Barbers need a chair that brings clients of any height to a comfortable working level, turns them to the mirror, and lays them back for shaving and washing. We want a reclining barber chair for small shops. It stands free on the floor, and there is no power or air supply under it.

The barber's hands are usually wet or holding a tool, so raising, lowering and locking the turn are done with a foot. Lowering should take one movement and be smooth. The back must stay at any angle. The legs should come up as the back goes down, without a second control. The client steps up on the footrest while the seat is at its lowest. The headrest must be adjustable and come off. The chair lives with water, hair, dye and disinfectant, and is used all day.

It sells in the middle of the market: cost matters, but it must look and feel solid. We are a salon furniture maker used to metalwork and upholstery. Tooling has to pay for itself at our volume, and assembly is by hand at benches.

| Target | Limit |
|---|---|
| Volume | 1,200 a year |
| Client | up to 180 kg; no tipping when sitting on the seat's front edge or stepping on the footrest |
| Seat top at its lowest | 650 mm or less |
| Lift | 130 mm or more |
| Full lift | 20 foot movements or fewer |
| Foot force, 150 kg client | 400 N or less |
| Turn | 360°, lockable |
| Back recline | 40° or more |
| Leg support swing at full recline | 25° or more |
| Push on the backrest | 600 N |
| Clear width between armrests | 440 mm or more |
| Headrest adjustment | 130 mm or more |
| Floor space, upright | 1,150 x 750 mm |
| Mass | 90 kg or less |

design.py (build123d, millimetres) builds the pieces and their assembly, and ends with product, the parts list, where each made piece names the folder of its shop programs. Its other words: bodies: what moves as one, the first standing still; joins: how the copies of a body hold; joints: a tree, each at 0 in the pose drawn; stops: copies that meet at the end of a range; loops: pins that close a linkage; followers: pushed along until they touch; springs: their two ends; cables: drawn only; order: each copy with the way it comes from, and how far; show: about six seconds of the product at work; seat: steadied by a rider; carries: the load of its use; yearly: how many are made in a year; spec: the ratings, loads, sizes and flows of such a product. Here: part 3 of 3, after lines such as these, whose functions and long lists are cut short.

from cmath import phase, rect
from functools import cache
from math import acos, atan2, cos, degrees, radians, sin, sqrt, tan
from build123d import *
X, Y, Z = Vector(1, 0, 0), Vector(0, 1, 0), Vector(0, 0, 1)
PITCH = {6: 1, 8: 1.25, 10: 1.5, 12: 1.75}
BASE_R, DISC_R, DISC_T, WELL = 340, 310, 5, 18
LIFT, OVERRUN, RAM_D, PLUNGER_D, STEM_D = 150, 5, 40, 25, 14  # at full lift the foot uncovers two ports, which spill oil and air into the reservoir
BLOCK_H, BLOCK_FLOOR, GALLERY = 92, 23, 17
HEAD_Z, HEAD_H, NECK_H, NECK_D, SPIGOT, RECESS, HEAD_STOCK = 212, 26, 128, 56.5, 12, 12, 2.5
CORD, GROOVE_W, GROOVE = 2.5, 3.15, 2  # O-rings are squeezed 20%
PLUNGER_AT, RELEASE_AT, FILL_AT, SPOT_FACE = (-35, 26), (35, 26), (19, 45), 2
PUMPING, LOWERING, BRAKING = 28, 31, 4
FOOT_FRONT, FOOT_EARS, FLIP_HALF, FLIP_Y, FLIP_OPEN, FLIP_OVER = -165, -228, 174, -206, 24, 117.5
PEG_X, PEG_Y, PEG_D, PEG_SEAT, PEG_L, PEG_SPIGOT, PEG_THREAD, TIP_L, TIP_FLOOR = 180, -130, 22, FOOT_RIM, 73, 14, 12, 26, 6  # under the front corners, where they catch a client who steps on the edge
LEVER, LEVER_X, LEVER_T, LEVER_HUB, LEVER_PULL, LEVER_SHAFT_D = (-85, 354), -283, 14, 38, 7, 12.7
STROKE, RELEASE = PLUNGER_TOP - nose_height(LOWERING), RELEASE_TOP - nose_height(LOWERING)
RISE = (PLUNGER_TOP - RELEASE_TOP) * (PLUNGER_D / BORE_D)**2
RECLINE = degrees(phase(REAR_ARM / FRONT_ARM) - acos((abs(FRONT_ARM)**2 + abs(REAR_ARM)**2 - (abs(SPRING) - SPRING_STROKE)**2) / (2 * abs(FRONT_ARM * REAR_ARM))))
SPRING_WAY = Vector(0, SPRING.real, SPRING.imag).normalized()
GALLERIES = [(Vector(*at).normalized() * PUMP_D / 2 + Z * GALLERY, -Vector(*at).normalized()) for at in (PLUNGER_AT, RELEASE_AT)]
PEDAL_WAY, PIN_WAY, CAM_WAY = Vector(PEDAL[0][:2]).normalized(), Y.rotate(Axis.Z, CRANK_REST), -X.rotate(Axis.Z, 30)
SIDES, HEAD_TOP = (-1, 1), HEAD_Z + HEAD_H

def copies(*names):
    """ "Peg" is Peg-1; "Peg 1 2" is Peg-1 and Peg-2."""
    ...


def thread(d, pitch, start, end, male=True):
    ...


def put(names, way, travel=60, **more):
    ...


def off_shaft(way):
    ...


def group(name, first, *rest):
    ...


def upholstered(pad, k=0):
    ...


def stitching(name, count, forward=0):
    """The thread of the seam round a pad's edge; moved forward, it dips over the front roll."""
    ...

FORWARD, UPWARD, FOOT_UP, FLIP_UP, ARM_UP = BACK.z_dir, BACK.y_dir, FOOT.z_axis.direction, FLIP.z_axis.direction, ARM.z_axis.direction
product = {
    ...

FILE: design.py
    "cables": [stitching("seat", 60, 6.5), stitching("back", 96), stitching("headrest", 32)],
    "order": [
        group("plunger", "Plunger", put(["Valve ball 3"], -Z), put(["Inlet spring"], -Z), put(["Vented plug"], -Z), put(["Plunger O-ring"], -Z)),
        group("cylinder", "Cylinder", put(["Cylinder O-ring"], -Z)), group("ram", "Ram", put(["Wear ring"], -Y), put(["Piston O-ring"], -Z)),
        group("head", "Pump head", put(["Reservoir O-ring 2", "Ram O-ring"], -Z), put(["Guide bush", "Stem seal 1 2"], Z, 120), put(["Wiper"], Z)),

        group("pump", "Valve block", put(["Valve ball 1 2"], -Z), put(["Valve spring 1 2"], -Z), put(["Plug 1 2"], -Z), *[put([f"Plug {k + 3}"], -way) for k, (_, way) in enumerate(GALLERIES)],
              put(["Reservoir O-ring 1"], Z), put(["@cylinder"], Z, 100), put(["@ram"], Z, 200), put(["Return spring", "Release spring"], Z, 400), put(["Release rod"], Z, 400), put(["@plunger"], Z, 400),
              put(["Reservoir"], Z, 400), put(["@head"], Z, 250), put(["Tie seal 1 2 3 4"], Z, 200), put(["Tie screw 1 2 3 4", "Breather"], Z, 350)),
        {"put": copies("Floor ring")}, put(["Base disc"], Z), put(["@pump"], Z), put(["Base screw 1 2 3 4"], -Z, 30), put(["Shroud"], Z, 400), put(["Brake shoe"], -Y),
        group("pedal", "Pedal", put(["Pedal hub 1 2"], off_shaft(-PEDAL_WAY))),
        put(["Brake cam"], -Y), put(["Crank 1 2"], Z, 200), put(["@pedal"], Z, 200), put(["Pedal shaft"], X, 220), put(["Crank pin 1 2"], off_shaft(PIN_WAY)),
        put(["Pedal screw 1 2"], off_shaft(-PEDAL_WAY)), put(["Cam screw 1 2"], off_shaft(CAM_WAY), 20),
        group("seat frame", "Top plate", put(["Socket", "Spring lug"], -Z), put(["Gusset 1 2"], -Z), put(["Cross tube 1 2"], Z), put(["Cleat 1"], -X), put(["Cleat 2"], X), put(["Hanger 1 2"], -Z), put(["Sleeve"], -X, 200)),
        put(["@seat frame"], Z, 80), put(["Ram washer"], Z), put(["Ram screw"], Z),
        put(["Gas spring rod", "Gas spring lever", "Gas spring pin", "Gas spring cylinder", "Gas spring clevis"], SPRING_WAY, 450), put(["Clevis screw 1"], -X), put(["Lock nut 1"], X, 20),
        group("release", "Release shaft", put(["Finger"], X)), put(["@release"], X, 240), put(["Recline lever"], -X), put(["Lever screw 1 2"], -Z, 30),
        *[step for s, hand, k in ((-1, "right", 1), (1, "left", 2)) for step in (
            put([f"Side rail {hand}"], X * s, 15), put([f"Rail screw {3 * k - 2} {3 * k - 1} {3 * k}"], -X * s, 30), put([f"Hinge bush {k} {k + 2}"], X * s, 20))],
        group("back frame", "Back tube", put(["Back lug"], -X, 200), put(["Tube insert 1"], -X), put(["Tube insert 2"], X), put(["Back angle right", "Back angle left"], FORWARD),
              *[step for s, hand, k in ((-1, "right", 1), (1, "left", 3)) for step in (put([f"Back bracket {hand}"], X * s), put([f"Bracket screw {k} {k + 1}"], -X * s), put([f"Arm bush {k}"], X * s))]),
        put(["@back frame"], Y, 200), put(["Hinge washer 1 2"], -Y), put(["Hinge screw 1"], X), put(["Hinge screw 2", "Clevis screw 2"], -X), put(["Lock nut 2"], X, 20),
        upholstered("Heel pad"), upholstered("Calf pad"),
        group("foot plate", "Flip rest", put(["Pivot bush 1"], -X), put(["Pivot bush 2"], X), put(["Foot plate"], Y, 150), put(["Pivot washer 1 2"], Z), put(["Pivot screw 1"], X), put(["Pivot screw 2"], -X),
              put(["@Heel pad 1"], -FLIP_UP), put(["Heel screw 1 2"], FLIP_UP), put(["Hinge bush 5"], -X), put(["Hinge bush 6"], X), put(["Warning plate"], FOOT_UP)),
        group("leg rest", "Calf panel", put(["@Calf pad 1"], -Y), put(["Calf screw 1 2"], Y), put(["Front bar right", "Front bar left"], -Y), put(["Panel screw 1 2 3 4"], Y), put(["Arm bush 2"], -X), put(["Arm bush 4"], X),
              put(["@foot plate"], -Z, 100), put(["Hinge washer 5 6"], -Z), put(["Hinge screw 5"], X), put(["Hinge screw 6"], -X)),
        put(["@leg rest"], -Y, 150), put(["Hinge washer 3 4"], Y), put(["Hinge screw 3"], X), put(["Hinge screw 4"], -X),
        put(["Flat link"], Y, 600), put(["Link spacer"], -Z, 30), put(["Slot screw"], X, 45), put(["Lock nut 3", "Link screw"], -X, 30),
        upholstered("Seat"), group("seat pad", "Apron", put(["@Seat 1"], Z), put(["Apron screw 1 2 3"], -Z)), put(["@seat pad"], Z, 400), put(["Seat screw 1 2 3 4"], -Z, 45),
        *[step for s, hand, k in ((-1, "right", 1), (1, "left", 2)) for step in (
            upholstered("Arm pad", k - 1), group(f"{hand} arm", f"Armrest {hand}", put([f"@Arm pad {k}"], ARM_UP), put([f"Arm screw {2 * k - 1} {2 * k}"], -ARM_UP)),
            put([f"@{hand} arm"], ARM_UP, 80), put([f"Arm pin {2 * k - 1} {2 * k}"], -X * s, 70), put([f"Arm lock screw {2 * k - 1} {2 * k}"], -ARM_UP, 30))],
        upholstered("Back"), group("back pad", "Rear panel", put(["@Back 1"], FORWARD), put(["Stem guide"], -FORWARD), put(["Guide screw 1 2 3 4"], -FORWARD)),
        put(["@back pad"], UPWARD, 500), put(["Back screw 1 2 3 4 5 6 7 8"], -FORWARD),
        upholstered("Headrest"), group("headrest", "Stem", put(["@Headrest 1"], FORWARD), put(["Headrest screw 1 2"], -FORWARD)), put(["@headrest"], UPWARD, 360), put(["Knob"], -FORWARD),
        *[step for k in (1, 2) for step in (group(f"peg {k}", f"Peg {k}", put([f"Peg tip {k}"], -FOOT_UP)), put([f"@peg {k}"], -FOOT_UP, 25))],
    ],
    "show": [
        *[step for k in (1, 2, 3, 4) for step in ({"move": {"pedal": PUMPING, "lift.slide": k * RISE}, "seconds": 0.35}, {"move": {"pedal": 0}, "seconds": 0.2})],
        {"move": {"lever": LEVER_PULL - 1, "knob": 360}, "seconds": 0.3}, {"move": {"recline": RECLINE, "headrest": 80}, "seconds": 1.1}, {"move": {"flip rest": FLIP_OVER, "lift.turn": -40}, "seconds": 1},
        {"move": {"recline": 0, "flip rest": 0, "headrest": 0, "lift.turn": 0}, "seconds": 1.1}, {"move": {"lever": 0, "knob": 0, "pedal": LOWERING}, "seconds": 0.3}, {"move": {"lift.slide": 0}, "seconds": 0.7},
    ],
    "carries": [{"on": ["Seat cover-1"], "newtons": 2000}],
    "spec": {
        "size": [1000, 2 * BASE_R, 1030], "grams": 76000,
        "work": [dict(drive="pedal", by="foot", out="plunger", travel=round(STROKE), newtons=620)],  # with a client of 150 kg
        "loads": [{"in": "Cylinder-1", "bar": 20}, dict(joint="pedal", newtons=500), dict(joint="lever", newtons=250), dict(on="Back cover-1", newtons=667, way=-FORWARD),
                  dict(on="Headrest cover-1", newtons=300, way=-FORWARD), dict(on="Arm pad cover-1", newtons=600, way=-Z), dict(on="Foot plate-1", newtons=800, way=-Z)],
        "flows": [{"of": "hydraulic oil", "bar": 20, "in": Z * (WELL + GALLERY) - GALLERIES[1][1] * 25, "out": [*FILL_AT, HEAD_Z - 60], "open": opened, "shut": {"pedal": 0}, "bore": 1}
                  for opened in ({"pedal": LOWERING}, {"lift.slide": LIFT + OVERRUN})],  # lowering, and the overflow
    },
}
product["pieces"]["Peg"]["threads"] = [thread(PEG_THREAD, PITCH[PEG_THREAD], (0, 0, PEG_L + GROOVE_W), (0, 0, PEG_L + 16))]
product["pieces"]["Foot plate"]["threads"] = [thread(PEG_THREAD, PITCH[PEG_THREAD], (s * PEG_X, PEG_Y, PEG_SEAT), (s * PEG_X, PEG_Y, PEG_SEAT + 20), male=False) for s in SIDES]
